**Background**

Owners of house gardens want a lawn kept short without mowing it themselves. We need a robotic lawn mower that works alone inside a buried signal wire, follows a guide wire home and charges itself. We mould and assemble garden products. Our moulds may have side slides but no lifters, and assembly is by hand with power screwdrivers.

**Goals**

- Cut 220 mm wide, at heights from 25 to 45 mm or a wider range, set by the owner without tools.
- Keep lawns of up to 1,200 m², with about 65 minutes of mowing per charge.
- Climb 30 per cent on grass and stay steady on uneven ground.
- Notice a collision at full speed and survive it.
- Bring the blades to rest within 2 s of a press on the stop button or a lift.
- Let the owner change blades with a common hand tool.
- Shield the controls from rain and sun.

**Constraints**

- 60,000 a year, at a middle price.
- No more than 650 x 430 x 260 mm and 9.5 kg, so that one person can carry it.
- Outdoors all season, hosed clean: IPX5.
- Safety to EN 50636-2-107.
- The stop button takes a 150 N slap, and each wheel drive takes 4 N m when its wheel jams.
- The existing charging station has a tongue with a tapered nose. It is 71 mm across the contacts on its two sides, with its middle 158 mm above ground. It gives 28 V and 1.3 A, and the mower drives itself on and off.

**Design reasoning**

**What the lawn asks for**

I design for 8.3 kg, or 81 N. On a 30 per cent slope gravity pulls back with 23 N. I allow a tenth of the weight, 8 N, for rolling in grass. At a wheel radius of 105 mm that makes 31 × 0.105 / 2 = 1.6 N m per driven wheel.

At 35 rpm the mower does 0.385 m/s, and a 220 mm cut then covers 305 m² an hour. A charge covers about 330 m². With under two hours of charging between runs, that is more than twice 1,200 m² in a day, which leaves room for the overlap of a random path.

**Big wheels ahead, casters behind**

The driven wheels could stand at the tail with casters in front. Then 80 mm casters would meet every edge first. I put the 210 mm wheels ahead and let two casters swivel 289 mm behind. The battery sits ahead of the axle. I estimate the centre of mass 70 mm behind the axle and 110 mm up, so about three quarters of the weight is on the driven wheels. Facing down 30 per cent, the weight still acts 37 mm behind the axle.

The wheel size also follows from the cutter. The motors lie across the body, over the front of the disc guard. With 160 mm wheels the undersides of the motors would come down to 59 mm, below the guard's roof at 64 mm. With the axle at 105 mm they stay at 84 mm.

Fixed casters would lift one wheel on a bump. Both stems therefore sit in one beam that pivots 4 degrees each way, which moves each stem 5.6 mm up or down. A stem is 8 mm steel rod. Half the mower's weight on one caster, 41 N on a 45 mm lever, gives 37 MPa.

**Turning the wheels**

A 15 W motor at 3,500 rpm gives 0.041 N m, far too little to drive a wheel directly. A 100:1 planetary gearbox brings it to 2.5 N m rated after losses, and 4 N m peak, against the 1.6 N m needed. I buy motor and gearbox as one unit.

The 10 mm shaft has two flats. At 4 N m they press on the hub with at least 4,000 / (6 × 15) = 44 MPa. That would creep in the wheel's polypropylene, so a separate hub of glass-filled nylon takes the flats and passes the torque to the wheel through a 17 mm hexagon. The mount's ball bearing and the gearbox nose are only about 11 mm apart, and the wheel hangs 40 mm outside the bearing. The nose's wear under about 30 × 40 / 11 = 110 N must be worked out before release.

**A blade that gives way**

A rigid 220 mm steel bar, 40 x 2 mm, would carry about 19 J at 2,500 rpm into a stone or a foot. I use three 2.6 g blades that swing on a disc, each with about 0.8 J. The pivots lie at 84 mm radius, and the 190 mm disc covers a blade that has folded back. The tips stay about 72 mm inside the skirt beside them. A foot probe must show whether that keeps feet away, as the skirt's edge is up to 58 mm high there. The blades' distance from the side leaves an uncut strip of about 82 mm along walls. A swivelling caster passes the guard by about 15 mm.

**Setting the height by hand**

A motorised lift would add a drive and its sensor for a setting that changes a few times a year. Instead, a knob turns a helical cam, and the motor's carrier hangs on the cam by a pin. A turn of 270 degrees gives 30 mm. A spring of 9 to 17 N pushes the carrier down against the drag of its bellows.

The helix is steep. Carrier and spring together pull with about 27 N, which gives 27 × 6.4 = 170 N mm of back-turning torque before friction. Friction at the pin and an O-ring under the knob must hold it.

**A dry box in a loose shell**

Everything electric except the keypad, the charging contacts and their leads sits in a tub with a screwed lid. A 4 mm sponge cord, squeezed by 1.5 mm, seals the joint; a solid cord would bow the lid between its screws. Lip seals close the drives, the bellows closes the cutter, and a membrane vent evens the pressure.

Sensing collisions by motor current alone would leave the body rigid in a knock. I let the shell float on four rubber mounts, 20 mm across. In shear each gives about 0.54 MPa × 314 mm² / 21 mm = 8 N/mm. About 6.3 kg at 0.385 m/s carries 0.47 J, which moves the shell 5.4 mm, with 170 N. Its stop is at 6 mm. Magnets on the shell move over Hall sensors under the lid, so no hole is needed.

**Stop and lift**

The stop button stays on the chassis, so that a knock can't jam it. It turns 5 degrees and lands on a spigot and two fins. On the fins alone, where the cap's 2.5 mm wall lands on them, 150 N gives about 10 MPa.

A lift sensor in the shell would miss a hand that carries the chassis. So the caster beam drops 10 mm when the tail leaves the ground, and takes a magnet away from its sensor. Stop and lift each trip a latch that shorts the motor windings without the controller.

**Making 60,000 a year**

Nearly everything is moulded. The sunlit panels are ASA, while bumper and skirt are tougher polypropylene. The tub, wheels and disc are glass-filled polypropylene, and mounts and carrier are glass-filled nylon. Side slides form the wheel windows. Clips under the top cover would need lifters, so six screws from below hold it. Blades and charging strips are stamped, and the blade screws are cold headed. Bearings, seals, rubber mounts, motors, battery pack and display are bought.

**Wiring, assembly and service**

One main board lies in the tub. Each motor has one eight-core lead, and the cutter's has slack for 30 mm of travel. The leads between lid and tub can be plugged in with the lid held 110 mm up.

The tub takes board, drives, battery and beam. The lid takes panel, sensors and stop button, and the cutter hangs in it by its knob. After closing come bellows, casters, wheels, guard, disc, skirt and finally the complete body. Blades change from below with a 3 mm hex key. A battery change is slow: body, skirt and height knob come off before the lid.

**Check against the brief**

- Cut width 220 mm: met. Height: met, 20 to 50 mm. The knob's hold under vibration is to be tested.
- Lawn area: to be tested. Run time: 36 Wh / 33 W gives 65 minutes, so it rests on that average draw; to be tested.
- Slope: torque met with both wheels pulling, 1.6 of 2.5 N m. A turn that leaves the whole pull to one wheel needs 3.3 N m, above the rating but within the 4 N m peak. Yet that wheel carries only about 25 N and would slip below a friction of 1.2, so the controller must keep both pulling. Grip is to be tested, since the driven wheels keep about 50 N uphill and need a friction of about 0.6.
- Uneven ground: to be tested.
- Collision: to be tested. Only 0.6 mm is left before the stop, and the drives' push during the knock can use it up. Bonded nuts also stiffen the mounts; their rate must be measured and the travel matched. In a slow push the drives give at most 76 N, which moves the shell only 2.4 mm, so the sensors must trip before that.
- Blades at rest in 2 s: about 1.1 s at a steady 0.15 N m of braking, but shorted windings brake less as the disc slows; the run-down is to be worked out and tested. A lift of the nose alone: missed, since the casters stay loaded and the lift sensor doesn't trip, so the blades keep turning under a raised nose. The drives are screwed fast to the tub, so before release they need mounts and room that let the wheels drop when the nose rises, with sensors that trip the same latch. The model still has the fixed drives and lacks these sensors.
- Blade change: met, with a 3 mm hex key. Controls: met for sun, under a hinged hatch. Some rain can pass its 1 mm seam, onto a film keypad and a drained well; to be tested.
- Size: met, about 576 x 385 x 229 of 650 x 430 x 260 mm. Mass: met, 8.3 of 9.5 kg.
- IPX5: to be tested. EN 50636-2-107: missed, since the model lacks the nose's sensors and a tilt sensor; both must be added before it is tested.
- Stop slap and 4 N m at the wheel: the fins see 10 MPa, and ABS yields at about 40. The hub's flats, whose bore is drafted and so bears on less than its full length, and the rest of both load paths are to be tested.
- Station: the contact leaves stand 69 mm apart and yield about 1 mm each to the tongue. They catch only about 2 mm of sideways error by themselves, so docking relies on the tongue's taper; to be tested. Charging takes 21 V × 1.5 A = 32 of its 36 W, so the charger must lose under 13 per cent.
- Signal and guide wires: coils on two boards sense them; to be tested.
- Moulds without lifters: each part's draw is still to be checked.
- Price: not costed.

design.py (build123d, millimetres) builds the pieces and their assembly, and ends with product, the parts list, where each made piece names the folder of its shop programs. Its other words: bodies: what moves as one, the first standing still; joins: how the copies of a body hold; joints: a tree, each at 0 in the pose drawn; holds_by: the pair that keeps a setting, or hand, or load; lifted: off the floor for this move; stops: copies that meet at the end of a range; couples: gears, screws, belts and cables; followers: pushed along until they touch; rolls: how it runs on the floor; springs: their two ends; cables: drawn only; order: each copy with the way it comes from, and how far; show: about six seconds of the product at work; along: threaded on before the wire is fixed; slings: cloth or cord fast to two bodies; bends: pressed aside as the other moves; in_place: wound, tied or threaded where it sits; yearly: how many are made in a year; spec: the ratings, loads, sizes and flows of such a product; turn: leaves its place by turning; drives: what moves each axis; tools: tool points with their payload; unit: two parts of one bought reducer or screw. Part 1 of 4:

FILE: design.py
"""Robotic lawn mower with a 220 mm cut. x runs toward the tail, the left side is -y, the origin is on the ground under the drive axle."""
import math
from bisect import bisect
from functools import cache
from itertools import accumulate

from build123d import *


# ---- Axes
AXLE_Z = 105
WHEEL_Y = 144  # inner face of a drive wheel
WHEEL_TURN = 201  # of the filled spoke, from the rear
CUTTER_X = 106
CUT_WIDTH, CUT_HIGH, CUT_LOW = 220, 50, 20
KNOB_SWEEP = 270
STEM_X, STEM_Y, TRAIL = 289, 80, 27
CASTER_R = 40
CASTER_TURN = 180
BEAM_Z, BEAM_SWING, BEAM_DROP = 112, 4, 10  # the beam drops when the tail leaves the ground
SHELL_TRAVEL, SHELL_PLAY = 6, 1.5  # the shell yields so far rearward, and so far every other way, before it meets its stops
HATCH_PIVOT, HATCH_OPEN = (165, 204.5), 90
STOP_PIVOT, STOP_SWING = (180, 168), 5

# ---- Mouldings
WALL, COVER_WALL, THIN, STOUT = 3.5, 3, 2.5, 4
DRAFT, SHUT_OFF = 1, 3.2  # on walls, and on a window's edges, where steel shuts on steel
COVE, THIN_COVE, RIB_COVE = 1.6, 1.2, 0.7  # radii of inside corners: between walls, between thin ones, at the roots of ribs and bosses
PILOT, CLEAR, BOSS = 3.3, 4.5, 8.5  # for 4.2 mm thread-forming screws
SMALL_PILOT, SMALL_CLEAR, SMALL_BOSS = 2.3, 3.2, 6.4  # for 2.9 mm thread-forming screws
SCREW_SEAL, KNOB_SCREW_SEAL, SEAL_SEAT = (3, 1), (4.5, 1), 0.78  # O-rings round the screws that pass the housing's wall, and the depth of their seats
PEG, PEG_GRIP, PEG_TAIL = 4, 0.1, 3.5  # the tail is melted down to a head after fitting, and drawn as moulded

# ---- Skin
# The cover is a dome (height of its centre line, fall across) that rises into an arch over each wheel.
SPINE = [(-215, 154), (-183, 173), (-153, 186), (-119, 198), (-80, 207), (-30, 211), (40, 212), (120, 210), (200, 204), (257, 197), (300, 191), (335, 186), (380, 179)]
FALL, FALL_Y = 31, 170
ARCH_TOP = [(0, 162), (60, 187), (100, 205.5), (125, 217), (145, 224), (165, 228), (200, 230)]
ARCH_R, ARCH_BLEND = 113, 38
# Round the body from nose to tail: the cover's edge (x, y); the belt line (x, y, z); how far waist and shoulder stand in from it; the shoulder's height.
STATIONS = [
    (-183, 0, -211, 0, 123, 11, 14, 157),
    (-177, 48, -204, 54, 123, 10, 13, 157),
    (-162, 94, -187, 104, 122, 8, 11, 157),
    (-143, 130, -164, 144, 118, 5, 8, 158),
    (-123, 152, -137, 171, 109, 2, 5, 159),
    (-99, 164, -103, 185, 104, 1.5, 4, 163),
    (-75, 170, -75, 189, 104, 1.5, 4, 179),
    (-40, 173, -40, 191, 107, 1.5, 4, 201),
    (0, 174, 0, 191.5, 113, 1.5, 4, 209),
    (40, 173, 40, 191, 121, 1.5, 4, 201),
    (75, 171, 75, 189.5, 129, 1.5, 4, 181),
    (100, 168, 100, 188, 134, 2, 4, 168),
    (125, 165, 127, 186, 137, 2, 5, 164),
    (169, 158, 174, 180, 141, 3, 6, 165),
    (218, 146, 226, 167, 145, 3, 6, 168),
    (267, 125, 282, 144, 148, 3, 7, 171),
    (307, 92, 329, 106, 151, 4, 8, 173),
    (329, 48, 356, 55, 152, 4, 9, 174),
    (335, 0, 363, 0, 152, 4, 9, 174)]
STEPS = 3  # sections between two stations
DECK_DROP = 7  # the shell's deck under the cover's face
COVER_BEVEL, COVER_LIP = 5, 5
SEAM = 1.2  # gap between outer panels
BUMPER_SEAM = [(-230, 121), (-205, 120), (-186, 118), (-168, 113), (-157, 101), (-148, 80), (-140, 53), (-136, 38)]
CHIN = [(-230, 71), (-205, 69.5), (-186, 67.8), (-172, 64), (-157, 55.5), (-140, 52.3), (-120, 50)]
SILL = [(-150, 54), (-110, 49), (-60, 45), (0, 44), (45, 48), (79, 59)]
HEM = [(79, 59), (88, 74), (102, 86), (130, 96), (175, 109), (228, 122), (284, 135), (329, 144), (380, 153)]
# The window's reveal is one wall deep, since a flange would trap the core
WINDOW_ARCH = [(-96, 99), (-91, 131), (-76, 163), (-50, 188), (0, 203), (50, 190), (79, 165), (97, 130)]
WINDOW_SILL = [(97, 130), (60, 116), (22, 103), (-30, 100), (-96, 99)]
MOUTH_NOTCH = [(90, 135), (58, 170)]  # half width, height
# Ovals: front, rear, half width in front and behind, length of the front and the rear end.
RING_OVAL = (-118, 261, 77, 69, 84, 74)
HATCH_OVAL = (-92, 240, 53, 50, 58, 57)
HATCH_SPINE = [(-100, 214), (-40, 217), (40, 218), (120, 216), (180, 212.5), (245, 206.5)]
HATCH_CROWN = 2.6
HATCH_SEAM_X = 183
RING_LIP_Z = 199
STOP_HALF, STOP_REAR, STOP_BOW, STOP_NOSE_BOW, STOP_TOP = 41, 296, 8, 10, 201
STOP_NOSE, STOP_SHELF = RING_OVAL[1] + SHELL_TRAVEL + 1.5, (12, 191.5)  # the ring slides over a low step ahead of the cap: its length and height
# The skirt from behind the wheel to the tail: its rim (x, y, z), the knee where the flare meets the wall (x, y, z), the wall's top (x, y).
SKIRT = [
    (70, 184.5, 47, 80, 182.5, 76, 85, 179),
    (110, 183, 47, 122, 180, 82, 125, 176),
    (146, 179, 46, 160, 175, 90, 162, 171),
    (201, 172, 48, 213, 164, 101, 214, 160),
    (256, 166, 51, 262, 146, 106, 263, 143),
    (300, 160, 53, 293, 128, 103, 294, 125),
    (335, 149, 56, 315, 110, 100, 314, 108),
    (357, 126, 59, 330, 94, 97, 328, 92),
    (362, 97, 61, 342, 75, 94, 339, 74),
    (359, 66, 63, 351, 54, 92, 348, 53),
    (360, 33, 64, 357, 27, 92, 354, 27),
    (361, 0, 64, 359, 0, 92, 356, 0)]
GILLS, GILL_DEPTH, GILL_STEP = (2, 3, 4), 4, (5, 9)  # at these rows; the step's length outside and inside. They run out under the shell, not into a band, which no core could leave
SKIRT_FRONT = [(84, 30), (84, 60), (112, 96), (118, 170)]
SKIRT_RELIEF = [(60, 58), (100, 58), (112, 55), (125, 48.5), (145, 43)]
SKIRT_TOP = 149
GRIP_Y, GRIP_RIB = 48, [(324, 147), (347.8, 147), (350, 98), (341, 98)]  # the hand that carries the mower reaches up between two ribs
MUDGUARD_X, MUDGUARD = 121, [(124, 147), (173.6, 147), (176.8, 102), (132, 102)]  # closes the wheel's well behind the window
RING_DOTS, RING_DOT = 3, 0.55  # rows, height of the largest
BUMPER_DOT_PITCH, BUMPER_DOT = (13, 12), 0.6
TAIL_FRAME, TAIL_FIELDS, TAIL_LINE = (48, 98, 134), 4, (1.6, 0.5)  # a raised frame on the skirt's tail: half width, foot, top; its fields; its line's width and height
GROOVE_PITCH, GROOVE_FROM = 8, -20  # the hatch's fine lines
NOTCH_R, NOTCH_FLOOR = 17, 205.5  # finger recess
WHEEL_WELL = (85, 138, 164)  # opening in the deck: half length, from y, to y
GATE_PAD = (169, 222, 7)  # a flat for a gate on each arch, under the cover: y, top, diameter
COVER_SCREWS = [(-132, 104), (140, 132), (283, 72)]  # screws in place of clips, which would need lifters
COVER_BOSS = 16  # from the cover's face to the seat
BUMPER_SCREWS, BUMPER_TAB_Z = [(-179, 0), (-153, 96)], 113
TAB_RIB_Y, TAB_RIB_T, TAB_RIB_DEEP = 6.3, 2.1, 32  # a pair of gussets under each of the bumper's tabs
RING_PEGS = (0, 14, 26, 35, 47)  # sections of the oval
SHELL_SENSOR, MAGNET_Z = (-125, 45), 158.5
SHELL_MAGNET = (SHELL_SENSOR[0] + 5, SHELL_SENSOR[1] + 4)  # a knock from ahead weakens the field at both sensors, one from the side at one of them
MAGNET_D, MAGNET_H = 10, 6
MAGNET_SEAT = MAGNET_D + 0.15
CATCH_X, CATCH_Z = -66, 199.5  # two magnets hold the hatch shut

# ---- Chassis
CHASSIS = [(-158, 52), (-110, 100), (135, 100), (250, 34)]
CHASSIS_R = 25
POCKET = [(-149, 38), (-127, 60), (-34, 60)]
POCKET_Z, FLOOR_Z, RIM_Z, LID_Z = 56, 76, 142, 156
FLANGE, FLANGE_TOP = 7.6, RIM_Z + WALL
CORD, CORD_SQUEEZE, GROOVE, GROOVE_Z = 4, 1.5, 4.6, 137.5  # the cord is of sponge, so that it doesn't bow the lid between the screws
EAR_OUT, EAR_FOOT = 13, 128
CHASSIS_EARS = [(0, 25), (1, 18), (2, 46), (2, 168), (3, 32), (3, 104)]  # side of the outline, distance along it
SKIRT_EARS = [(2, 230), (3, 68)]
TAIL_HALF, TAIL_END, TAIL_EAR = 28, 320, (311, 35)
BEAM_HALF, BEAM_DEEP, BEAM_SLOT = 12, 13.8, 13  # the slot's half width at the rim
BEAM_FOOT, BEAM_TOP = BEAM_Z - BEAM_DEEP, BEAM_Z + BEAM_DEEP
TAIL_FLOOR = BEAM_FOOT - BEAM_DROP
HORN_Y, HORN_T, HORN_H, HORN_PLAY = 23.5, 3, 27.5, 0.35  # two horns guide the beam in its slot
LIFT_MAGNET, LIFT_SENSOR_X, LIFT_ARM_T, LIFT_SCREW_X = (257, 87.5), 240.5, 3, 6  # x and foot of the magnet, which lies level with its sensor while the casters carry
MOUNTS = [(-100, 125, RIM_Z), (190, 100, SKIRT_TOP)]  # x, y, the face that the pedestal stands on
MOUNT_D, MOUNT_H, MOUNT_PLATE, MOUNT_NUT, MOUNT_THREAD, MOUNT_CLEAR = 20, 25, 2, 10, 8, 6.6  # a standard rubber bobbin with M6 at both ends
PEDESTAL, BELL_WALL = 4, 2.2
PIVOT_D, PIVOT_LENGTH = 8, 50
CONSOLE = (-98, 161, 58.5)  # front, rear, half width
CONSOLE_Z, WELL_Z, WELL_R, GUTTER = 196, 184, 42, 5
DISPLAY_X, DISPLAY_WINDOW = 5, (25, 47)
LENS, LENS_R, LENS_T = (29, 86), 2, 1
KEYS_X, KEY_RING = -38, 20
TAIL_SLOT_X = 44
HINGE_Y, HINGE_POST, HINGE_PIN, HINGE_LENGTH, HATCH_RIB = 37, 4.5, 3, 92, 155
HINGE_COVER_SCREW, HINGE_COVER_SEAT = (202, 31), 192
BRACKET = [(165, 26), (155, 34), (155, 68), (211, 68)]
BRACKET_SCREWS, BRACKET_Z = [(162, 62), (200, 62)], 185.5
STOP_HALF_ARM, STOP_ARM_Z, STOP_PIN = 20, 174, 4
STOP_MAGNET_X, STOP_SPRING_X = 235, 281
STOP_MAGNET_Z, STOP_FIN = 162, (292.5, 24)
STOP_SPRING = dict(wire=0.8, outer=11, active_coils=8, free_length=46, fitted_length=31)
STOP_SPIGOT_D, STOP_SPIGOT_Z = 8.6, FLANGE_TOP + STOP_SPRING["fitted_length"] - 3
GROMMET, BREATHER_X = (186, 52), -128
CHARGING_LEAD, GROMMET_BORE = 2.2, 1.8  # the grommet is stretched over its lead, and so seals and grips it
PORT_X, PORT = 322, [(73.5, SKIRT_TOP), (56.5, 167.5)]
PORT_SCREW = (315, 60)
STRIP_Y, STRIP_Z, STRIP_W, STRIP_T, STRIP_R = 47, 158.3, 9, 0.46, 1
STRIP_FOOT, STRIP_LEGS, STRIP_BENDS = (-5, 4), (17, 7), (65, 50)
STRIP_TAG, TAB_W, TAB_LENGTH, TAB_SLOT = 8, 2.8, 11, (2.8, 3.6)  # a 2.8 mm push-on tab (IEC 61210) passes the port's wall
RECEPTACLE = (3, 5, 14)

# ---- Electrics
BOARD_T = 1.6
BATTERY_X, BATTERY_Z, CELL_D, CELL_LENGTH, CELLS = -78, 62, 19.4, 68, 5
CLAMP_Y, CLAMP_Z, BATTERY_PAD = 72, 86, (30, 76, 3)
MAIN_BOARD, MAIN_Z, MAIN_HOLE = [(30, 86), (136, 86), (236, 29), (243, 20)], 88, 84  # the hole passes over the cutter's keys
MAIN_SCREWS = [(37, 32), (37, 79), (132, 79), (218, 28)]
MAIN_PLUGS = {"battery": (44, 0), "left motor": (56, -42), "right motor": (56, 66), "cutter": (172, -6), "panel": (160, -52), "loop": (64, -79), "charge": (102, 80)}
LOOP_BOARD, LOOP_SIZE, LOOP_SCREW_Y, LOOP_PLUG_X = (-130, 0, 68), (24, 64), 14, 6
PANEL_BOARD, PANEL_SIZE, PANEL_SCREW, PANEL_PLUG, PANEL_TAIL_X = (-10, 0, 185), (84, 84), 36.5, (10, -30), 36
PANEL_SOCKETS = {"left shell": (-18, 26), "right shell": (-18, -26), "stop": (31, 22)}
HALL_SIZE, HALL_SCREW_X, HALL_PLUG_X, HALL_Z, HALL_BOSS_Z = (40, 15), 16, 6.5, 151, 162

# ---- Drive
DRIVE_Y = 112  # face of the gearbox
DRIVE_D, GEARBOX_LENGTH, MOTOR_LENGTH, RATIO = 42, 46, 44, 100
GEARBOX_PCD, MOUNT_SCREW = 35, (31, 13)
GASKET, GASKET_SQUEEZE = (43.6, 50.6, 2), 0.4
SHAFT_D, SHAFT_FLAT, SHAFT_THREAD = 10, 4, 6
WHEEL_WASHER = (6.4, 18, 1.6)  # ISO 7093
MOTOR_SHAFT, MOTOR_FLAT, SUN, SUN_Z = 5, 2, 8, 3 - GEARBOX_LENGTH
HUB_AF = 17
TYRE_R, TYRE_W, WHEEL_FACE, WHEEL_DISH, WHEEL_WALL = 100, 32, 30, 6.5, 3.2  # the face sinks by the dish from the rim toward the hub
LUGS, LUG_T, LUG_BEVEL = 32, 3, 5
SPOKES, SPOKE_HALF, POCKET_R, POCKET_FLOOR = 6, 13.2, 81.5, 13
INLAY_R, INLAY_LINE, INLAY_HALF, SLOT_HALF, INLAY_TIP, SLOT_TIP, INLAY_T = 88, 5, 11.5, 7.8, 31, 47, 2
INLAY_PEG_R = 39
HUB_FOOT, HUB_FLOOR, CAP_SEAT, CAP_R, CAP_TOP = -1, 11, 19, 21, 33
CAP_BORE_R, CAP_HOOK, CAP_BARB = 18, 7, 0.5
CAP_CATCH = HUB_FLOOR - 0.25  # the barbs click in with this much room behind the wheel's floor
BACK_SCREW_R = 66

# ---- Casters
CASTER_HALF, CASTER_GROOVES, CASTER_SCREW_R = 22, 18, 24
STEM_D, STEM_R, STEM_ARM = 8, 10, 36
BUSH_LENGTH, BUSH_FLANGE, LOCK_WASHER = 5, 1, 1.2
STEM_PIN = 2  # under the thrust washer and behind the spacer, on the stem's neutral axis
CASTER_SPACER, CASTER_BEARING_W = (8.2, 12, 16), 7  # the spacer bears on the inner ring alone
AXLE_PIN_Y = CASTER_BEARING_W + CASTER_SPACER[2] + STEM_PIN / 2
STEM_PIN_Z = BEAM_FOOT - BUSH_FLANGE - 1.6 - STEM_PIN / 2
STEM_PATH = [(0, 0, 131), (0, 0, 84), (0, STEM_ARM, 78.5), (TRAIL, STEM_ARM, CASTER_R), (TRAIL, -12, CASTER_R)]

# ---- Cutter
DISC_D, DISC_BORE, DISC_Z, DISC_T, DISC_RISE = 190, 14, 51, 3, 3
BLADE, BLADE_EYE, BLADE_BEVEL = (35, 18, 0.61), 9, 20
BLADE_R = CUT_WIDTH / 2 - (BLADE[0] - BLADE_EYE)
SHOULDER_D, SHOULDER_H, BLADE_THREAD, BLADE_HEAD, BLADE_SOCKET = 6, 1.4, 6, (10, 2.8), (3, 2.2)
BLADE_HOLE, BLADE_NECK, BLADE_RELIEF = SHOULDER_D + 0.3, 3, 1.1
DISC_HUB = dict(pilot=DISC_BORE - 0.1, flange=32, neck=16, bore=8, foot=3, thick=7, top=12.5, screw_r=11.5, edge=0.4, set_z=3, flat=3.5)
GUARD_R, GUARD_Z, GUARD_STEP, GUARD_STEP_R, GUARD_RIM, GUARD_SCREW_R = 115, 61.5, 2.5, 41, 46, 27
CARRIER_R, CARRIER_FLOOR, CAM_PIN_Z, CARRIER_TOP = 33.5, 76, 168, 172
KEY_ANGLES, KEY_T, KEY_R, KEY_Z, KEY_COVE = (0, 120, 240), 3.5, 41, 125, 1
TOWER_R, TOWER_FOOT, TOWER_TOP = 34.1, 69, 150  # the bore leaves the carrier room to swell in the damp
BOOT_FOLDS, BOOT_PITCH, BOOT_Z, BOOT_WALL = 4, 5.6, (65.7, 74.3), 1  # half waves, their width, the middle of trough and crest
BOOT_R, BOOT_FLANGE, BOOT_SQUEEZE, TIE = 59.6, (30, 1.5), 0.3, (1.3, 4.8)  # the cuff's bore; the flange's bore and thickness
CARRIER_FOOT = GUARD_Z + BOOT_FLANGE[1] - BOOT_SQUEEZE
CUTTER_MOTOR, CUTTER_PCD, FACE_SEAL = (50, 52), 36, (43, 1.5)
CUTTER_SPRING = dict(wire=1, outer=11, active_coils=32, free_length=112, fitted_length=48.5)  # keeps the pin on the cam against the boot's drag: 9 to 17 N
CUTTER_TOP = CARRIER_FLOOR + CUTTER_MOTOR[1]
CAM_GATE_X = 28.5  # a flat on the cam's base keeps the gate's vestige off the carrier's bore
CAM_R, CAM_BASE_R, CAM_Z, CAM_PIN, CAM_PIN_LENGTH, CAM_PIN_TIP = 23, 29.9, 131, 4, 32, 9.8  # base and pin keep the spindle upright until it is in the lid
JOURNAL, JOURNAL_FLATS, SEAL_D, KNOB_SEAT, KNOB_FLOOR, KNOB_TOP = 12, 8, 20, 191, 197, 205
KNOB_R, KNOB_CAP_R, KNOB_BORE_R = 27, 15, 12.6
KNOB_HOOK, KNOB_BARB, KNOB_CATCH_Z = 8, 0.4, KNOB_FLOOR + 4.4
KNOB_WINDOW = (KNOB_CATCH_Z - 1.3, KNOB_CATCH_Z + 0.2)  # foot and top: the cap's barbs click in with room above their catch


# ================================================================ Modelling helpers
def spline(table):
    """The natural cubic through rows (t, value), as a function of t."""
    t, v = zip(*table)
    h = [b - a for a, b in zip(t, t[1:])]
    lead, rest = [0.0], [0.0]
    for i in range(1, len(h)):
        pivot = 2 * (h[i - 1] + h[i]) - h[i - 1] * lead[-1]
        rest.append((6 * ((v[i + 1] - v[i]) / h[i] - (v[i] - v[i - 1]) / h[i - 1]) - h[i - 1] * rest[-1]) / pivot)
        lead.append(h[i] / pivot)
    bend = [0.0] * len(t)
    for i in range(len(h) - 1, 0, -1):
        bend[i] = rest[i] - lead[i] * bend[i + 1]

    def value(s):
        i = min(max(bisect(t, s) - 1, 0), len(h) - 1)
        b = (s - t[i]) / h[i]
        a = 1 - b
        return a * v[i] + b * v[i + 1] + ((a ** 3 - a) * bend[i] + (b ** 3 - b) * bend[i + 1]) * h[i] ** 2 / 6
    return value


def run_of(points):
    return [0, *accumulate(math.dist(a, b) for a, b in zip(points, points[1:]))]


def round_the_body(rows, knots, across, nose=True):
    """Rows that describe one side, as a smooth function that meets its mirror image. across: the columns that are y."""
    flip = lambda row: [-v if k in across else v for k, v in enumerate(row)]
    table = [*((-t, flip(r)) for t, r in zip(knots[:0:-1], rows[:0:-1]) if nose), *zip(knots, rows), *((2 * knots[-1] - t, flip(r)) for t, r in zip(knots[-2::-1], rows[-2::-1]))]
    columns = [spline([(t, r[k]) for t, r in table]) for k in range(len(rows[0]))]
    return lambda t: [c(t) for c in columns]


def outward(rail):
    """Level unit vectors that point out of a rail, which runs from nose to tail on the +y side."""
    ways = [Vector(a.Y - b.Y, b.X - a.X, 0).normalized() for a, b in zip(rail, rail[2:])]
    return [Vector(-1, 0, 0), *ways, Vector(1, 0, 0)]


def shifted(rail, out=0.0, up=0.0, z=None):
    """A rail moved outward and up; z sets its height, as a number or a function of x and y."""
    points = [p + way * out for p, way in zip(rail, outward(rail))]
    return [Vector(p.X, p.Y, up + (p.Z if z is None else z(p.X, p.Y) if callable(z) else z)) for p in points]


def between(a, b, share):
    return [p + (q - p) * share for p, q in zip(a, b)]


def beneath(rails, depth):
    """The rails of a surface that lies depth under the one through these, which run from the rim upward and inward."""
    result = []
    for k, rail in enumerate(rails):
        ring = [Vector(rail[1].X, -rail[1].Y, rail[1].Z), *rail, Vector(rail[-2].X, -rail[-2].Y, rail[-2].Z)]
        row = []
        for i, p in enumerate(rail):
            sides = [(rails[j + 1][i] - rails[j][i]).cross(ring[i + 2] - ring[i]).normalized() for j in (k - 1, k) if 0 <= j < len(rails) - 1]
            row.append(p - (sides[0] + sides[-1]) * (depth / (1 + sides[0].dot(sides[-1]))))
        result.append(row)
    return result


def eased(rails, setbacks):
    """Bands between rails, with each corner rounded over its setback."""
    bands, start = [], rails[0]
    for before, corner, after, back in zip(rails, rails[1:], rails[2:], setbacks):
        reach = [min(back, 0.45 * (a - c).length, 0.45 * (b - c).length) for a, c, b in zip(before, corner, after)]
        into, out = ([c + (p - c).normalized() * r for p, c, r in zip(side, corner, reach)] for side in (before, after))
        bands += [[start, into], [into, between(between(into, out, 0.5), corner, 0.5), out]] if back else [[start, corner]]
        start = out
    return [*bands, [start, rails[-1]]]


def lofted(bands, knots, caps=()):
    """The solid inside a set of bands, each lofted through its rails on both sides of the body; caps are level rails that close it."""
    def edge(rail):
        ends = [Vector(0, rail[1].Y / (knots[1] - knots[0]), 0), Vector(0, -rail[-2].Y / (knots[-1] - knots[-2]), 0)]
        return Edge.make_spline(rail, ends, parameters=list(knots), scale=False)
    faces = [Shell.make_loft([Wire([edge(r)]) for r in band], len(band) == 2).faces()[0] for band in bands]
    faces += [f.mirror(Plane.XZ) for f in faces]
    faces += [Face(Wire([edge(r), edge(r).mirror(Plane.XZ)])) for r in caps]
    return Solid(Shell(faces))


def walled(outer, inner, knots):
    """A wall between outer and inner bands."""
    return lofted([*outer, *inner, [outer[0][0], inner[0][0]], [outer[-1][-1], inner[-1][-1]]], knots)


def oval(sizes, grow=0.0):
    """A rail round a tapering oval: a quarter ellipse, a straight, a quarter ellipse."""
    front, rear, wide, narrow, nose, tail = sizes
    counts = [n * STEPS for n in (7, 6, 5)]
    turns = [[math.pi / 2 * k / n for k in range(n + 1)] for n in counts]
    plan = [(front + nose * (1 - math.cos(t)), math.sin(t)) for t in turns[0]]
    plan += [(front + nose + (rear - tail - front - nose) * k / counts[1], 1) for k in range(1, counts[1])]
    plan += [(rear - tail * (1 - math.sin(t)), math.cos(t)) for t in turns[2]]
    taper = lambda x: wide + (narrow - wide) * ((x - front - nose) / (rear - tail - front - nose)) ** 2
    return shifted([Vector(x, round(y * taper(x), 9), 0) for x, y in plan], grow)


def plan_of(rail):
    """The level face inside a rail."""
    side = Edge.make_spline([(p.X, p.Y) for p in rail], [(0, 1, 0), (0, -1, 0)], scale=False)
    return Face(Wire([side, side.mirror(Plane.XZ)]))


def both_sides(points):
    return [*points, *((p[0], -p[1], *p[2:]) for p in points if p[1])]


def polar(r, degrees):
    return r * math.cos(math.radians(degrees)), r * math.sin(math.radians(degrees))


def outline(points, radius=0.0, grow=0.0):
    """A level polygon with round corners."""
    face = Face(Wire.make_polygon(points))
    face = face.fillet_2d(radius, face.vertices()) if radius else face
    return Face(face.outer_wire().offset_2d(grow, Kind.INTERSECTION)) if grow else face


def oblong(x0, x1, y0, y1, radius=0.0):
    return outline([(x0, y0), (x1, y0), (x1, y1), (x0, y1)], radius)


def prism(face, root, tip, draft=DRAFT):
    """A level outline drawn from height root to height tip; it narrows by the draft on the way."""
    way = Vector(0, 0, tip - root)
    solid = Solid.extrude(Pos(0, 0, root) * face, way)
    sides = [f for f in solid.faces() if f.bounding_box().size.Z > 0.01]
    return solid.draft(sides, Plane((0, 0, root), z_dir=way), draft) if draft else solid


def block(x0, x1, y0, y1, root, tip, draft=0.0, radius=0.0):
    return prism(oblong(x0, x1, y0, y1, radius), root, tip, draft)


def rod(start, way, length, d, draft=0.0):
    """A round of diameter d at its start, which narrows by the draft."""
    plane = Plane(start, z_dir=way)
    return Solid.make_cone(d / 2, d / 2 - length * math.tan(math.radians(draft)), length, plane) if draft else Solid.make_cylinder(d / 2, length, plane)


def post(x, y, root, tip, d, draft=DRAFT):
    """An upright round of diameter d at its tip, which grows by the draft toward its root."""
    return rod((x, y, tip), (0, 0, root - tip), abs(tip - root), d, -draft)


def bore(x, y, z0, z1, d):
    return post(x, y, z0, z1, d, 0)


def pilot(x, y, mouth, end, d):
    """A cored hole for a thread-forming screw; it narrows from its mouth."""
    return rod((x, y, mouth), (0, 0, end - mouth), abs(end - mouth), d + 0.1, 0.55)


def peg(x, y, root, seat, d):
    """A peg that points down; its tail stands out of the seat, to be heat-staked."""
    return rod((x, y, root), (0, 0, -1), root - seat + PEG_TAIL, d, 0.55)


def seal_seat(x, y, face, way, ring):
    """The counterbore for an O-ring round a screw."""
    return bore(x, y, face, face + way * SEAL_SEAT, ring[0] + 2.4 * ring[1])


def turned(profile):
    """The solid of revolution about z of a profile of (r, z)."""
    return Solid.revolve(Face(Wire.make_polygon([(r, 0, z) for r, z in profile])), 360, Axis.Z)


def lead_in(x, y, mouth, way, d, size):
    """The chamfer at the mouth of a bore that runs up (way 1) or down from there."""
    return Pos(x, y, mouth) * turned([(0, 0), (d / 2 + size, 0), (d / 2 - 0.5, way * (size + 0.5)), (0, way * (size + 0.5))])


def across(face, y0, y1):
    """An outline drawn in (x, z), run through from y0 to y1."""
    return Solid.extrude(Plane.XZ.offset(-y0) * face, (0, y1 - y0, 0))


def along(face, x0, x1):
    """An outline drawn in (y, z), run through from x0 to x1."""
    return Solid.extrude(Plane.YZ.offset(x0) * face, (x1 - x0, 0, 0))


def bounded(curves, corners):
    """The face inside a chain of splines and the straight way back over corners."""
    back = [curves[-1][-1], *corners, curves[0][0]]
    return Face(Wire([*(Edge.make_spline([Vector(p) for p in c]) for c in curves), *(Edge.make_line(a, b) for a, b in zip(back, back[1:]) if a != b)]))


def nudged(points, gap):
    """A line of (x, z) moved to its left by gap."""
    ways = [(Vector(points[min(k + 1, len(points) - 1)]) - Vector(points[max(k - 1, 0)])).normalized() for k in range(len(points))]
    return [(x - way.Y * gap, z + way.X * gap) for (x, z), way in zip(points, ways)]


def scale_about(face, factor):
    return face.scale(factor, about=face.center())


def rounded_at(solid, z, radius):
    """A solid with its edges at height z rounded."""
    return solid.fillet(radius, [e for e in solid.edges() if abs(e.bounding_box().min.Z - z) + abs(e.bounding_box().max.Z - z) < 0.01])


def inside_corners(solid, where):
    """The sharp inside edges of a solid whose middle (x, y, z) passes a test."""
    sides = {}
    for face in solid.faces():
        for edge in face.edges():
            if where(*edge @ 0.5):
                sides.setdefault(edge, []).append(face.normal_at(edge @ 0.5))
    return [edge for edge, normals in sides.items() if normals[0].cross(normals[-1]).dot(edge % 0.5) < -0.5]


def roots(solid, *levels):
    """The edges where walls, ribs and bosses meet the level faces at these heights."""
    return inside_corners(solid, lambda x, y, z: any(abs(z - level) < 0.01 for level in levels))


def spun(shape, angles):
    return [shape.rotate(Axis.Z, a) for a in angles]


def evenly(count, first=0.0):
    return [first + 360 * k / count for k in range(count)]


def stud(point, normal, height):
    """A low round dot on a surface."""
    r, root = 2.4 * height, -0.6
    dome = Edge.make_spline([(0, 0, height), (r, 0, 0), (r + 0.5, 0, root)], [(1, 0, 0), (0.5, 0, -0.8)])
    section = Face(Wire([dome, *Wire.make_polygon([(r + 0.5, 0, root), (0, 0, root), (0, 0, height)], close=False).edges()]))
    return Plane(point, z_dir=normal).location * Rot(0, 0, 40) * Solid.revolve(section, 360, Axis.Z)


# ================================================================ Skin
spine, arch_top, hatch_spine = spline(SPINE), spline(ARCH_TOP), spline(HATCH_SPINE)


def cover_z(x, y):
    dome = spine(x) - FALL * (y / FALL_Y) ** 2
    arch = arch_top(abs(y)) - x ** 2 / (2 * ARCH_R) - x ** 4 / (8 * ARCH_R ** 3)
    overlap = max(1 - abs(dome - arch) / ARCH_BLEND, 0)
    return max(dome, arch) + ARCH_BLEND * overlap ** 3 / 6


def hatch_z(x, y):
    return hatch_spine(x) - HATCH_CROWN * (y / HATCH_OVAL[3]) ** 2


def normal_of(height, x, y):
    return Vector(height(x - 0.5, y) - height(x + 0.5, y), height(x, y - 0.5) - height(x, y + 0.5), 1).normalized()


def under_cover(depth):
    return lambda x, y: cover_z(x, y) - depth / normal_of(cover_z, x, y).Z


def up_to(solid, x, y, height):
    """What lies of a boss under the surface at (x, y)."""
    return solid.split(Plane((x, y, height(x, y)), z_dir=normal_of(height, x, y)), Keep.BOTTOM)


STATION_KNOTS = run_of([s[:2] for s in STATIONS])
KNOTS = [a + (b - a) * k / STEPS for a, b in zip(STATION_KNOTS, STATION_KNOTS[1:]) for k in range(STEPS)] + STATION_KNOTS[-1:]
SECTIONS = [[round(v, 9) for v in row] for row in map(round_the_body(STATIONS, STATION_KNOTS, (1, 3)), KNOTS)]
COVER_EDGE = [Vector(*s[:2]) for s in SECTIONS]
BELT = [Vector(*s[2:5]) for s in SECTIONS]


def sheet_of(edge, hole, height, count=10):
    return [shifted(between(edge, hole, k / count), z=height) for k in range(count + 1)]


@cache
def shell_bands(depth, past=0):
    """The shell's surface, or one that lies depth inside it: wall, belt, waist, shoulder, ledge and deck."""
    ways = outward(BELT)
    foot = [Vector(p.X, p.Y, 30) + way * (p.Z - 30) * math.tan(math.radians(0.8)) for p, way in zip(BELT, ways)]
    waist = [Vector(p.X, p.Y, (s[4] + s[7]) / 2) - way * s[5] for p, way, s in zip(BELT, ways, SECTIONS)]
    shoulder = [Vector(p.X, p.Y, s[7]) - way * s[6] for p, way, s in zip(BELT, ways, SECTIONS)]
    seat, deck_edge = (shifted(COVER_EDGE, out, z=under_cover(DECK_DROP)) for out in (-1, -8))
    rails = beneath([foot, BELT, waist, shoulder, seat, deck_edge], depth)
    deck = sheet_of(deck_edge, oval(RING_OVAL, -past), under_cover(DECK_DROP + depth), 8)
    rails[0], rails[-1] = shifted(rails[0], z=30), deck[0]
    return [*eased(rails, (3, 7, 5 - 0.6 * depth, 0)), deck]


@cache
def shell_wall():
    return walled(shell_bands(0), shell_bands(WALL), KNOTS)


def under_hem(gap=0.0):
    """All that lies under the shell's lower edge: the bumper's room, the sill, the rising hem and the charging mouth's notch."""
    sill, hem = nudged(SILL, gap), nudged(HEM, gap)
    side = bounded([[*sill[:-1], hem[0]], hem], [(600, hem[-1][1]), (600, -200), (-150, -200)])
    notch = outline([(-y - gap, z + gap) for y, z in MOUTH_NOTCH] + [(y + gap, z + gap) for y, z in MOUTH_NOTCH[::-1]], 6)
    return [bumper_room(gap), across(side, -400, 400), along(notch, 325, 600)]


def bumper_room(gap):
    seam = nudged(BUMPER_SEAM, gap)
    return across(bounded([seam], [(seam[-1][0], -190), (-500, -190), (-500, seam[0][1])]), -390, 390)


def under_chin(gap=0.0):
    chin = nudged(CHIN, gap)
    return across(bounded([chin], [(chin[-1][0], -180), (-490, -180), (-490, chin[0][1])]), -380, 380)


def wheel_window(side, grow=0.0):
    face = bounded([WINDOW_ARCH, WINDOW_SILL], [])
    face = face.fillet_2d(6, face.vertices())
    face = scale_about(face, 1 + grow / 50) if grow else face
    return across(face, side * 176, side * 400)


def stop_plan(grow, front):
    """The stop button's outline: straight sides and a bowed rear edge, which stands 1 further off."""
    half, rear = STOP_HALF + grow, STOP_REAR + grow + 1
    corner = rear - STOP_BOW
    bow = Edge.make_three_point_arc((corner, -half), (rear, 0), (corner, half))
    return Face(Wire([bow, *Wire.make_polygon([(corner, half), (front, half), (front, -half), (corner, -half)], close=False).edges()]))


@cache
def cover_bands(depth, past=0):
    """The cover's face, or a surface that lies depth under it: lip, bevel and sheet."""
    share = depth / COVER_WALL
    lip = shifted(COVER_EDGE, -0.1 - 2 * share, z=under_cover(3.2 + (COVER_LIP - 3.2) * share))
    sheet = sheet_of(shifted(COVER_EDGE, -COVER_BEVEL - share), oval(HATCH_OVAL, 5 - past), under_cover(depth))
    return [[lip, sheet[0]], sheet]


@cache
def ring_rails():
    """Foot, crest, inner edge and lip of the trim ring."""
    inner = shifted(oval(HATCH_OVAL), z=hatch_z)
    return [shifted(oval(RING_OVAL), up=1.2, z=cover_z), shifted(inner, 4, 0.2), inner, shifted(inner, -0.4, z=RING_LIP_Z)]


RING_KNOTS = run_of([tuple(p) for p in oval(HATCH_OVAL, 10)])


@cache
def skirt_rails(step_length=GILL_STEP[0]):
    """Knots and rails of the skirt: rim, lip, knee and top. A blind nose closes them, which the front edge trims off."""
    marks = run_of([row[:2] for row in SKIRT])
    row_at = round_the_body(SKIRT, marks, (1, 4, 7), nose=False)
    gills = [marks[k] for k in GILLS]
    spots = [g + GILL_STEP[1] * k for g in gills for k in (-1, -0.5, -0.28, -0.14, 0, 0.14, 0.28, 0.5, 1)]
    spots += [t for k in range(41) if min(abs((t := marks[-1] * k / 40) - g) for g in gills) > 1.5 * GILL_STEP[1]]
    spots = sorted(spots)

    def scoop(t):
        step = lambda u: (1 + math.sin(math.pi * min(max(u, -0.5), 0.5))) / 2
        return GILL_DEPTH * sum(step((t - g) / 50 + 0.55) * (1 - step((t - g) / step_length)) for g in gills)
    rows = [row_at(t) for t in spots]
    rim = [Vector(r[0], round(r[1], 9), r[2]) for r in rows]
    knee = [Vector(r[3], round(r[4] - scoop(t), 9), r[5]) for r, t in zip(rows, spots)]
    top = [Vector(r[6], round(r[7] - scoop(t), 9), SKIRT_TOP) for r, t in zip(rows, spots)]
    nose = [math.pi / 2 * k / 8 for k in range(8)]
    rim, knee, top = ([Vector(r[0].X - 170 * math.cos(t), r[0].Y * math.sin(t), r[0].Z) for t in nose] + r for r in (rim, knee, top))
    return [(t - math.pi / 2) * 175 for t in nose] + spots, [rim, shifted(rim, -0.5, 9), knee, top]


@cache
def skirt_bands(depth):
    knots, rails = skirt_rails(GILL_STEP[depth > 0])
    inner = beneath([shifted(r) for r in rails], depth)
    inner[0] = [Vector(p.X, p.Y, q.Z) for p, q in zip(inner[0], rails[0])]
    inner[-1] = shifted(inner[-1], z=SKIRT_TOP - depth)
    return eased(inner, (4 - 0.4 * depth, 20))


def hatch_plate(top, bottom):
    """The crowned sheet that hatch and hinge cover are cut from, between two depths under its face."""
    sections = []
    for x in range(-100, 251, 25):
        arcs = [[(x, y, hatch_z(x, y) - depth) for y in (-60, 0, 60)] for depth in (top, bottom)]
        sections.append(Wire([*(Edge.make_three_point_arc(*a) for a in arcs), *(Edge.make_line(arcs[0][k], arcs[1][k]) for k in (0, 2))]))
    return Solid.make_loft(sections)


# ================================================================ Outer body
def cover_seat(x, y):
    return round(cover_z(x, y)) - COVER_BOSS


def peg_seat(x, y):
    return round(cover_z(x, y)) - 6


def ring_pegs():
    middle = between(oval(HATCH_OVAL, 4), oval(RING_OVAL), 0.55)
    return both_sides([(round(middle[k].X), round(middle[k].Y)) for k in RING_PEGS])


def bell(x, y, grow, root, tip):
    """The slot round a pedestal in which the shell moves, grown by a wall; it narrows from root to tip."""
    r, front = MOUNT_D / 2 + 0.04 + SHELL_PLAY + grow, x - SHELL_TRAVEL + SHELL_PLAY
    ends = [Edge.make_three_point_arc((u, y + s * r), (u + s * r, y), (u, y - s * r)) for u, s in ((x, 1), (front, -1))]
    return prism(Face(Wire([*ends, *(Edge.make_line((front, v), (x, v)) for v in (y - r, y + r))])), root, tip, 0.6)


def mount_top(face):
    return face + PEDESTAL + MOUNT_H


def cover_cups(grow):
    """The cups that sink from the deck to the cover's bosses; grow 0 is their inside."""
    return [(x, y, post(x, y, cover_seat(x, y) + 30, cover_seat(x, y) - grow, BOSS + 3 + 2 * grow, 2)) for x, y in both_sides(COVER_SCREWS)]


def mount_cups(grow):
    """The hollows over the bells' floors, for the screws' heads."""
    return [bell(x, y, grow, mount_top(z) + 25, mount_top(z) + COVER_WALL - grow) for x, y, z in both_sides(MOUNTS)]


def bumper_boss_cores():
    return [post(x, y, 200, BUMPER_TAB_Z + 17, 5, 0.6) for x, y in both_sides(BUMPER_SCREWS)]


def nose_rib(x, y):
    """Ties a bumper boss to the shell's wall, so that a knock doesn't bend it."""
    middle = shell_bands(WALL / 2)
    rails = [middle[1][1], middle[3][1], middle[5][1], middle[6][-1]]
    wall = [tuple(spline([(p.Y, getattr(p, axis)) for p in rail[:4 * STEPS]])(abs(y)) for axis in "XZ") for rail in rails]
    wall = [point for point in wall if point[0] < x - 3]
    side = outline([(x, BUMPER_TAB_Z + 6), *wall, (x, under_cover(DECK_DROP + WALL / 2)(x, y))])
    return across(side, y - 3, y + 3) & block(x - 60, x + 5, y - 1.3, y + 1.3, 180, BUMPER_TAB_Z, 0.55)


def make_shell():
    in_deck = under_cover(DECK_DROP + WALL / 2)
    long, inner, outer = WHEEL_WELL
    with BuildPart() as shell:
        add(shell_wall(), clean=False)
        add([*under_hem(), wheel_window(1), wheel_window(-1)], mode=Mode.SUBTRACT, clean=False)
        add([prism(stop_plan(4, 225), 172, 230, 0), *(block(-long, long, *sorted((s * inner, s * outer)), 150, 240, radius=10) for s in (1, -1))], mode=Mode.SUBTRACT, clean=False)
        # Cups, bumper bosses, magnet posts and a bell round each rubber mount hang from the deck
        hanging = cover_cups(COVER_WALL) + [(x, y, bell(x, y, BELL_WALL + 0.4, z + 50, z + SHELL_PLAY)) for x, y, z in both_sides(MOUNTS)]
        hanging += [(x, y, post(x, y, 200, BUMPER_TAB_Z, BOSS + 1, 0.6)) for x, y in both_sides(BUMPER_SCREWS)]
        hanging += [(x, y, post(x, y, 220, MAGNET_Z, MAGNET_D + 4, 0.6)) for x, y in both_sides([SHELL_MAGNET])]
        add([up_to(solid, x, y, in_deck) for x, y, solid in hanging], clean=False)
        add([nose_rib(x, y) for x, y in both_sides(BUMPER_SCREWS)], clean=False)
        add([post(x, y, in_deck(x, y), *GATE_PAD[1:]) for x, y in both_sides([(0, GATE_PAD[0])])], clean=False)
        add([solid for x, y, solid in cover_cups(0)] + mount_cups(0) + bumper_boss_cores(), mode=Mode.SUBTRACT, clean=False)
        add([bell(x, y, 0, z + SHELL_PLAY, mount_top(z)) for x, y, z in both_sides(MOUNTS)], mode=Mode.SUBTRACT, clean=False)
        holes = [bore(x, y, z, z + 50, MOUNT_CLEAR) for x, y, z in both_sides(MOUNTS)]
        holes += [bore(x, y, 150, 200, CLEAR) for x, y in both_sides(COVER_SCREWS)]
        holes += [pilot(x, y, BUMPER_TAB_Z, BUMPER_TAB_Z + 14.5, PILOT) for x, y in both_sides(BUMPER_SCREWS)]
        for x, y in both_sides([SHELL_MAGNET]):
            holes += [bore(x, y, MAGNET_Z, MAGNET_Z + MAGNET_H, MAGNET_SEAT), rod((x, y, MAGNET_Z + MAGNET_H), (0, 0, 1), under_cover(DECK_DROP + WALL)(x, y) - MAGNET_Z - MAGNET_H - 1, MAGNET_D - 1.4, 0.6)]
        add(holes, mode=Mode.SUBTRACT, clean=False)
    return shell.part


def bumper_dots():
    """Staggered dots that fade toward both ends."""
    belt, dots = round_the_body([tuple(p) for p in BELT], run_of([tuple(p) for p in BELT]), (1,)), []
    for column in range(-11, 12):
        run = column * BUMPER_DOT_PITCH[0]
        before, here, after = (Vector(belt(run + step)) for step in (-1, 0, 1))
        normal = Vector(before.Y - after.Y, after.X - before.X, 0).normalized()
        for row in range(4 - column % 2):
            z = 75 + BUMPER_DOT_PITCH[1] * (row + column % 2 / 2)
            if z < 108 or abs(column) < 9:
                dots.append(stud(Vector(here.X, here.Y, z) + normal * (here.Z - z) * math.tan(math.radians(0.8)), normal, BUMPER_DOT * (1 - abs(column) / 22)))
    return dots


def tab_gusset(wall, tip, y):
    """Carries a low knock from the bumper's face up to the screw; it thins toward its tip for the draw."""
    root, end = TAB_RIB_T / 2, TAB_RIB_T / 2 - (tip - wall) * math.tan(math.radians(0.55))
    plan = outline([(wall, y - root), (tip, y - end), (tip, y + end), (wall, y + root)])
    side = outline([(wall - 1, BUMPER_TAB_Z - TAB_RIB_DEEP), (tip + 1, BUMPER_TAB_Z - 6), (tip + 1, BUMPER_TAB_Z - 2), (wall - 1, BUMPER_TAB_Z - 1.5)])
    return prism(plan, 70, 120, 0) & across(side, -200, 200)

def make_bumper():
    with BuildPart() as bumper:
        add(shell_wall() & bumper_room(-SEAM), clean=False)
        add(under_chin(), mode=Mode.SUBTRACT, clean=False)
        add(bumper_dots(), clean=False)
        # Slotted tabs slide under the shell's bosses
        for x, y in both_sides(BUMPER_SCREWS):
            wall_x = spline([(p.Y, p.X) for p in BELT[:4 * STEPS]])
            tab = outline([(wall_x(abs(y - 9)) + 2.2, y - 9), (x + 5, y - 8), (x + 5, y + 8), (wall_x(abs(y + 9)) + 2.2, y + 9)])
            wedge = outline([(-215, BUMPER_TAB_Z - 3.15 - (x + 220) * math.tan(math.radians(0.55))), (x + 5, BUMPER_TAB_Z - 3.15), (x + 5, BUMPER_TAB_Z - 0.08), (-215, BUMPER_TAB_Z - 0.08 + (x + 220) * math.tan(math.radians(0.55)))])
            add(prism(tab, 100, 120, 0) & across(wedge, -200, 200), clean=False)
            add([tab_gusset(wall_x(abs(beside)) + 2, x + 4, beside) for beside in (y - TAB_RIB_Y, y + TAB_RIB_Y)], clean=False)
            add([bore(x, y, 100, 120, CLEAR), block(x, x + 6, y - CLEAR / 2, y + CLEAR / 2, 100, 120)], mode=Mode.SUBTRACT, clean=False)
    return bumper.part


def make_top_cover():
    in_sheet = under_cover(COVER_WALL / 2)
    with BuildPart() as cover:
        add(walled(cover_bands(0), cover_bands(COVER_WALL), KNOTS), clean=False)
        add(prism(stop_plan(SHELL_PLAY + 1, 225), 170, 230, 0).cut(prism(plan_of(oval(RING_OVAL, -5)), 160, 240, 0)), mode=Mode.SUBTRACT, clean=False)
        # Screw bosses and the sleeves for the ring's pegs
        seats = [(x, y, cover_seat(x, y), 12.5) for x, y in both_sides(COVER_SCREWS)] + [(x, y, BRACKET_Z, under_cover(COVER_WALL)(x, y) - BRACKET_Z) for x, y in both_sides(BRACKET_SCREWS)]
        add([up_to(post(x, y, 230, z, BOSS), x, y, in_sheet) for x, y, z, _ in seats], clean=False)
        add([up_to(post(x, y, 230, peg_seat(x, y), PEG + 3.5), x, y, in_sheet) for x, y in ring_pegs()], clean=False)
        add([pilot(x, y, z, z + deep, PILOT) for x, y, z, deep in seats], mode=Mode.SUBTRACT, clean=False)
        add([bore(x, y, 150, 230, PEG - PEG_GRIP) for x, y in ring_pegs()], mode=Mode.SUBTRACT, clean=False)
    return cover.part


def ring_dots():
    """Staggered dots on the ring's slope, largest at the nose."""
    foot, crest = ring_rails()[:2]
    run = run_of([tuple(p) for p in between(foot, crest, 0.5)])
    low, high = (round_the_body([tuple(p) for p in rail], run, (1,)) for rail in (foot, crest))
    dots = []
    for column in range(-33, 34):
        t = column * 9.5
        a, b = Vector(low(t)), Vector(high(t))
        normal = (b - a).cross(Vector(low(t + 1)) + Vector(high(t + 1)) - a - b).normalized()
        for row in range(RING_DOTS - column % 2):
            dots.append(stud(a + (b - a) * (0.2 + 0.25 * (row + column % 2 / 2)), normal, RING_DOT * (1 - abs(column) / 70)))
    return dots


def make_trim_ring():
    foot, crest, inner, lip = ring_rails()
    sole = shifted(between(foot, crest, 0.3), up=0.2, z=cover_z)
    under = [shifted(foot, -0.02, 0.2, cover_z), sole, shifted(inner, 2.6, -2.6), shifted(lip, 2.2)]
    with BuildPart() as ring:
        add(walled(eased([foot, crest, inner, lip], (1.8, 0)), eased(under, (0, 2)), RING_KNOTS), clean=False)
        add(ring_dots(), clean=False)
        add(block(HATCH_OVAL[0] - 0.5, HATCH_OVAL[0] + 4, -5, 5, RING_LIP_Z + 0.1, NOTCH_FLOOR - THIN, DRAFT), clean=False)  # the hatch's rest
        for x, y in ring_pegs():
            face = ring.part.find_intersection_points(Axis((x, y, 240), (0, 0, -1)))[0][0]
            add(peg(x, y, face.Z - 1.6, peg_seat(x, y), PEG + 0.08), clean=False)
    return ring.part


def hatch_panel(x0, x1):
    """A length of the crowned sheet inside the ring, with its fine grooves."""
    panel = hatch_plate(0, THIN) & prism(plan_of(oval(HATCH_OVAL, -1)), 190, 230, 0) & block(x0, x1, -70, 70, 185, 235)
    grooves = []
    for k in range(-5, 6):
        y = k * GROOVE_PITCH
        vees = [Wire.make_polygon([(x, y + side, hatch_z(x, y) + z) for side, z in ((-0.9, 0.35), (0, -0.3), (0.9, 0.35))]) for x in range(GROOVE_FROM, 251, 30)]
        grooves.append(Solid.make_loft(vees))
    field = prism(plan_of(oval(HATCH_OVAL, -2.5)), 190, 230, 0)
    return panel.cut(*(groove & field for groove in grooves))


def finger_cup(grow):
    return turned([(0, NOTCH_FLOOR - grow), (NOTCH_R - 7 + grow / 2, NOTCH_FLOOR - grow), (NOTCH_R + 5 + grow * 1.3, 220), (0, 220)]).moved(Pos(HATCH_OVAL[0], 0, 0))


def make_hatch():
    x, z = HATCH_PIVOT
    in_sheet = lambda u, v: hatch_z(u, v) - THIN / 2
    with BuildPart() as hatch:
        add(hatch_panel(-100, HATCH_SEAM_X - SEAM / 2), clean=False)
        add(finger_cup(THIN) & hatch_plate(THIN / 2, 20) & prism(plan_of(oval(HATCH_OVAL, -1.3)), 190, 230, 0), clean=False)
        add(finger_cup(0), mode=Mode.SUBTRACT, clean=False)
        fillet(inside_corners(hatch.part, lambda u, v, w: abs(v) < 1 and abs(hatch_z(u, v) - THIN - w) < 0.1), THIN_COVE)
        # Two ribs that end in the hinge ears, and the catch magnet's boss
        rib = outline([(x - HATCH_RIB, z + 6.5), (x - 30, z - 4), (x + 4, z - 4), (x + 16, z + 4.5), (x + 16, z + 20), (x - HATCH_RIB, z + 20)])
        rib = rib.fillet_2d(4, rib.vertices().group_by(Axis.Y)[0])
        for _, y in both_sides([(0, HINGE_Y + HINGE_POST + 1.7)]):
            web = block(-100, x, y - 1.05, y + 1.05, z + 12, z - 5, 0.6).fuse(block(x - 22, 200, y - 1.8, y + 1.8, z + 12, z - 5, 0.6))
            add(across(rib, y - 3, y + 3) & web & hatch_plate(THIN / 2, 20), clean=False)
        add(up_to(post(CATCH_X, 0, 220, CATCH_Z, MAGNET_D + 4, 0.6), CATCH_X, 0, in_sheet), clean=False)
        fillet(inside_corners(hatch.part, lambda u, v, w: abs(v) > HINGE_Y and abs(hatch_z(u, v) - THIN - w) < 0.1), RIB_COVE)
        roof = hatch_z(CATCH_X, 0) - THIN - 0.5
        core = rounded_at(post(CATCH_X, 0, CATCH_Z + MAGNET_H, roof, MAGNET_D - 1.4, 0.6), roof, THIN_COVE)
        add([bore(CATCH_X, 0, CATCH_Z, CATCH_Z + MAGNET_H, MAGNET_SEAT), core], mode=Mode.SUBTRACT, clean=False)
        add(rod((x, -60, z), (0, 1, 0), 120, HINGE_PIN + 0.2), mode=Mode.SUBTRACT, clean=False)
    return hatch.part


def make_hinge_cover():
    with BuildPart() as lid:
        add(hatch_panel(HATCH_SEAM_X + SEAM / 2, 250), clean=False)
        for x, y in both_sides([HINGE_COVER_SCREW]):
            add(up_to(post(x, y, 220, HINGE_COVER_SEAT, SMALL_BOSS + 0.6), x, y, lambda u, v: hatch_z(u, v) - THIN / 2), clean=False)
            add(pilot(x, y, HINGE_COVER_SEAT, hatch_z(x, y) - THIN, SMALL_PILOT), mode=Mode.SUBTRACT, clean=False)
    return lid.part


def bracket_towers(depth):
    return [post(x, y, BRACKET_Z - 1 - depth, HINGE_COVER_SEAT - depth, 12.4 - 1.7 * depth) for x, y in both_sides([HINGE_COVER_SCREW])]


def make_hinge_bracket():
    """Hangs under the top cover, so that hatch and hinge cover move with the shell. The posts' backs stop the open hatch."""
    (x, z), foot = HATCH_PIVOT, BRACKET_Z - COVER_WALL
    front, rear, half = BRACKET[-2][0], *BRACKET[-1]
    with BuildPart() as bracket:
        add([prism(outline([*((u, -v) for u, v in BRACKET), *BRACKET[::-1]], 3), foot, BRACKET_Z), *bracket_towers(0)])
        blade = outline([(front + 1, foot + 1), (x + 3.62, foot + 1), (x + 3.5, z + 3.5), (x - 3.5, z + 3.5)])
        blade = blade.fillet_2d(3.2, blade.vertices().group_by(Axis.Y)[-1])
        for side in (1, -1):
            y0, y1 = sorted((side * HINGE_Y, side * (HINGE_Y + HINGE_POST)))
            add(across(blade, y0 - 1, y1 + 1) & block(100, 200, y0, y1, BRACKET_Z - 2, 215, 0.6))
            middle = (y0 + y1) / 2
            add([block(front + 1, rear - 1, middle - 1.2, middle + 1.2, foot, foot - 7, DRAFT), *(block(u - 1.2, u + 1.2, *sorted((middle, side * (half - 1))), foot, foot - 6, DRAFT) for u in (x + 5, rear - 18))])
        add([*bracket_towers(3), *(bore(u, v, foot, 200, SMALL_CLEAR) for u, v in both_sides([HINGE_COVER_SCREW])), *(bore(u, v, foot, BRACKET_Z, CLEAR) for u, v in both_sides(BRACKET_SCREWS)),
             rod((x, -50, z), (0, 1, 0), 100, HINGE_PIN - 0.05)], mode=Mode.SUBTRACT)
    return bracket.part


def stop_cap(depth):
    """The button's cap, or its inside at that depth: upright sides, a broad bevel and a crowned top."""
    def level(inset, front, plane):
        half, rear, nose = STOP_HALF - inset, STOP_REAR - 0.8 - inset, STOP_NOSE + front
        lift = lambda x, y: (x, y, plane(x))
        corners = [lift(nose - STOP_NOSE_BOW * (half / STOP_HALF) ** 2, -half), lift(rear - STOP_BOW * (half / STOP_HALF) ** 2, -half)]
        mirrored = [(x, -y, z) for x, y, z in corners]
        return Wire([Edge.make_line(*corners), Edge.make_three_point_arc(corners[1], lift(rear, 0), mirrored[1]), Edge.make_line(*mirrored[::-1]), Edge.make_three_point_arc(mirrored[0], lift(nose, 0), corners[0])])
    middle = STOP_REAR - 19
    slope = lambda z: lambda x: z - 0.12 * (x - middle)
    levels = [level(depth - 0.4, depth - 0.4, lambda x: STOP_ARM_Z - (depth > 0)), level(depth, depth, slope(194 - depth / 3)), level(depth + 8, depth + 3, slope(207 - depth / 3))]
    crown = rod((middle - 40 - 48, 0, STOP_TOP + 4.8 - 397), (1, 0, -0.12), 120, 800 - 2 * depth)
    return Solid.make_loft(levels, True) & crown


def stop_shelf(depth):
    """The low step ahead of the cap, or its inside at that depth."""
    half, nose, rear = STOP_HALF - 0.2 - depth, STOP_NOSE - STOP_SHELF[0] + depth, STOP_NOSE + 5
    corner = nose - STOP_NOSE_BOW * (half / STOP_HALF) ** 2
    bow = Edge.make_three_point_arc((corner, -half), (nose, 0), (corner, half))
    face = Face(Wire([bow, *Wire.make_polygon([(corner, half), (rear, half), (rear, -half), (corner, -half)], close=False).edges()]))
    return prism(face, STOP_ARM_Z - (depth > 0), STOP_SHELF[1] - depth, 1.5)


def make_stop_button():
    x, z = STOP_PIVOT
    seat, step = FLANGE_TOP + STOP_SPRING["fitted_length"], STOP_NOSE - STOP_SHELF[0]
    with BuildPart() as button:
        add([stop_cap(0), stop_shelf(0)])
        # The lever under the ring: plate, cheeks with a toe, gussets to the cap, magnet post and spring seat
        add(block(x - 12, step + 1, -STOP_HALF_ARM, STOP_HALF_ARM, STOP_ARM_Z, STOP_ARM_Z + 3))
        add([room.fillet(THIN_COVE, room.edges().filter_by(lambda edge: edge.center().Z > STOP_ARM_Z)) for room in (stop_cap(THIN), stop_shelf(THIN))], mode=Mode.SUBTRACT)
        for side in (1, -1):
            cheek = outline([(x - 12, STOP_ARM_Z), (x - 11.6, LID_Z), (x - 8, LID_Z), (x - 4, z - 5), (x + 8, z - 5), (STOP_MAGNET_X - 5, z + 0.5), (step - 3, STOP_ARM_Z - 4), (step - 2, STOP_ARM_Z)])
            add(across(cheek, 0, side * 30) & block(x - 20, 300, *sorted((side * (STOP_HALF_ARM - 3.2), side * STOP_HALF_ARM)), STOP_ARM_Z, 150, 0.6))
            gusset = outline([(STOP_MAGNET_X - 10, STOP_ARM_Z + 4.5), (STOP_MAGNET_X - 10, STOP_ARM_Z + 2), (step - 0.6, STOP_ARM_Z + 2), (step - 0.6, STOP_ARM_Z + 12)])
            add(across(gusset, 0, side * 30) & block(x, 300, *sorted((side * (STOP_HALF_ARM - 3.8), side * (STOP_HALF_ARM - 1.2))), STOP_ARM_Z, STOP_TOP, 0.6))
            add(block(step - 0.6, STOP_NOSE - 0.5, *sorted((side * (STOP_HALF_ARM - 3.5), side * (STOP_HALF_ARM - 1.5))), STOP_SHELF[1] - 1, STOP_ARM_Z, 0.6))
        add([post(STOP_MAGNET_X, 0, STOP_ARM_Z, STOP_MAGNET_Z, MAGNET_D + 4), post(STOP_SPRING_X, 0, STOP_TOP - 1.8, seat, STOP_SPRING["outer"] + 1.2, 0.6), post(STOP_SPRING_X, 0, seat, STOP_SPIGOT_Z, STOP_SPIGOT_D)])
        fillet(roots(button.part, STOP_ARM_Z), THIN_COVE)
        fillet(roots(button.part, STOP_ARM_Z + 3), RIB_COVE)
        add([bore(STOP_MAGNET_X, 0, STOP_MAGNET_Z, STOP_MAGNET_Z + MAGNET_H, MAGNET_SEAT), post(STOP_MAGNET_X, 0, STOP_MAGNET_Z, STOP_ARM_Z, MAGNET_D - 2), post(STOP_SPRING_X, 0, STOP_SPIGOT_Z, STOP_TOP - 3.3, STOP_SPIGOT_D - 3.6, 0.6)], mode=Mode.SUBTRACT)
        add(rod((x, -30, z), (0, 1, 0), 60, STOP_PIN + 0.25), mode=Mode.SUBTRACT)
    return button.part


def skirt_front(gap=0.0):
    """What is trimmed off the skirt: all ahead of its front edge, and the relief behind the wheel."""
    front = [(x + gap, z) for x, z in SKIRT_FRONT]
    relief = nudged(SKIRT_RELIEF, gap)
    return [across(outline([*front, (-400, front[-1][1]), (-400, front[0][1])]), -300, 300), across(bounded([relief], [(relief[-1][0], 20), (relief[0][0], 20)]), -310, 310)]


def skirt_wall(outside, inside):
    """The skirt's wall and deck between two depths under its face."""
    outer, inner = skirt_bands(outside), skirt_bands(inside)
    return lofted([*outer, *inner, [outer[0][0], inner[0][0]]], skirt_rails()[0], [outer[-1][-1], inner[-1][-1]])


def tail_relief(wall):
    """The frame on the tail's face, and the staggered dots round it."""
    (half, foot, top), (line, high) = TAIL_FRAME, TAIL_LINE
    pitch = (2 * half - line) / TAIL_FIELDS
    frame = oblong(-half, half, foot, top, 3).cut(*(oblong(line - half + k * pitch, (k + 1) * pitch - half, foot + line, top - line, 1.5) for k in range(TAIL_FIELDS)))
    relief = [skirt_wall(-high, WALL / 2) & along(frame, 330, 380)]
    for row in range(10):
        for y in (BUMPER_DOT_PITCH[0] * (k + row % 2 / 2) for k in range(-5, 6 - row % 2)):
            z = foot - 22 + BUMPER_DOT_PITCH[1] * row / 2
            if abs(y) > half + 4 or z < foot - 3:
                relief.append(stud(*wall.find_intersection_points(Axis((400, y, z), (-1, 0, 0)))[0], BUMPER_DOT - 0.1))
    return relief


def pedestals(mounts):
    return [post(x, y, z - 1, z + PEDESTAL, MOUNT_D, 0.6) for x, y, z in both_sides(mounts)]


def pedestal_hollows(mounts, grow=0.0):
    """Room under each pedestal for its screw's head."""
    return [post(x, y, z - WALL - 1, z + PEDESTAL - COVER_WALL + grow, MOUNT_D - 6 + 2 * grow) for x, y, z in both_sides(mounts)]
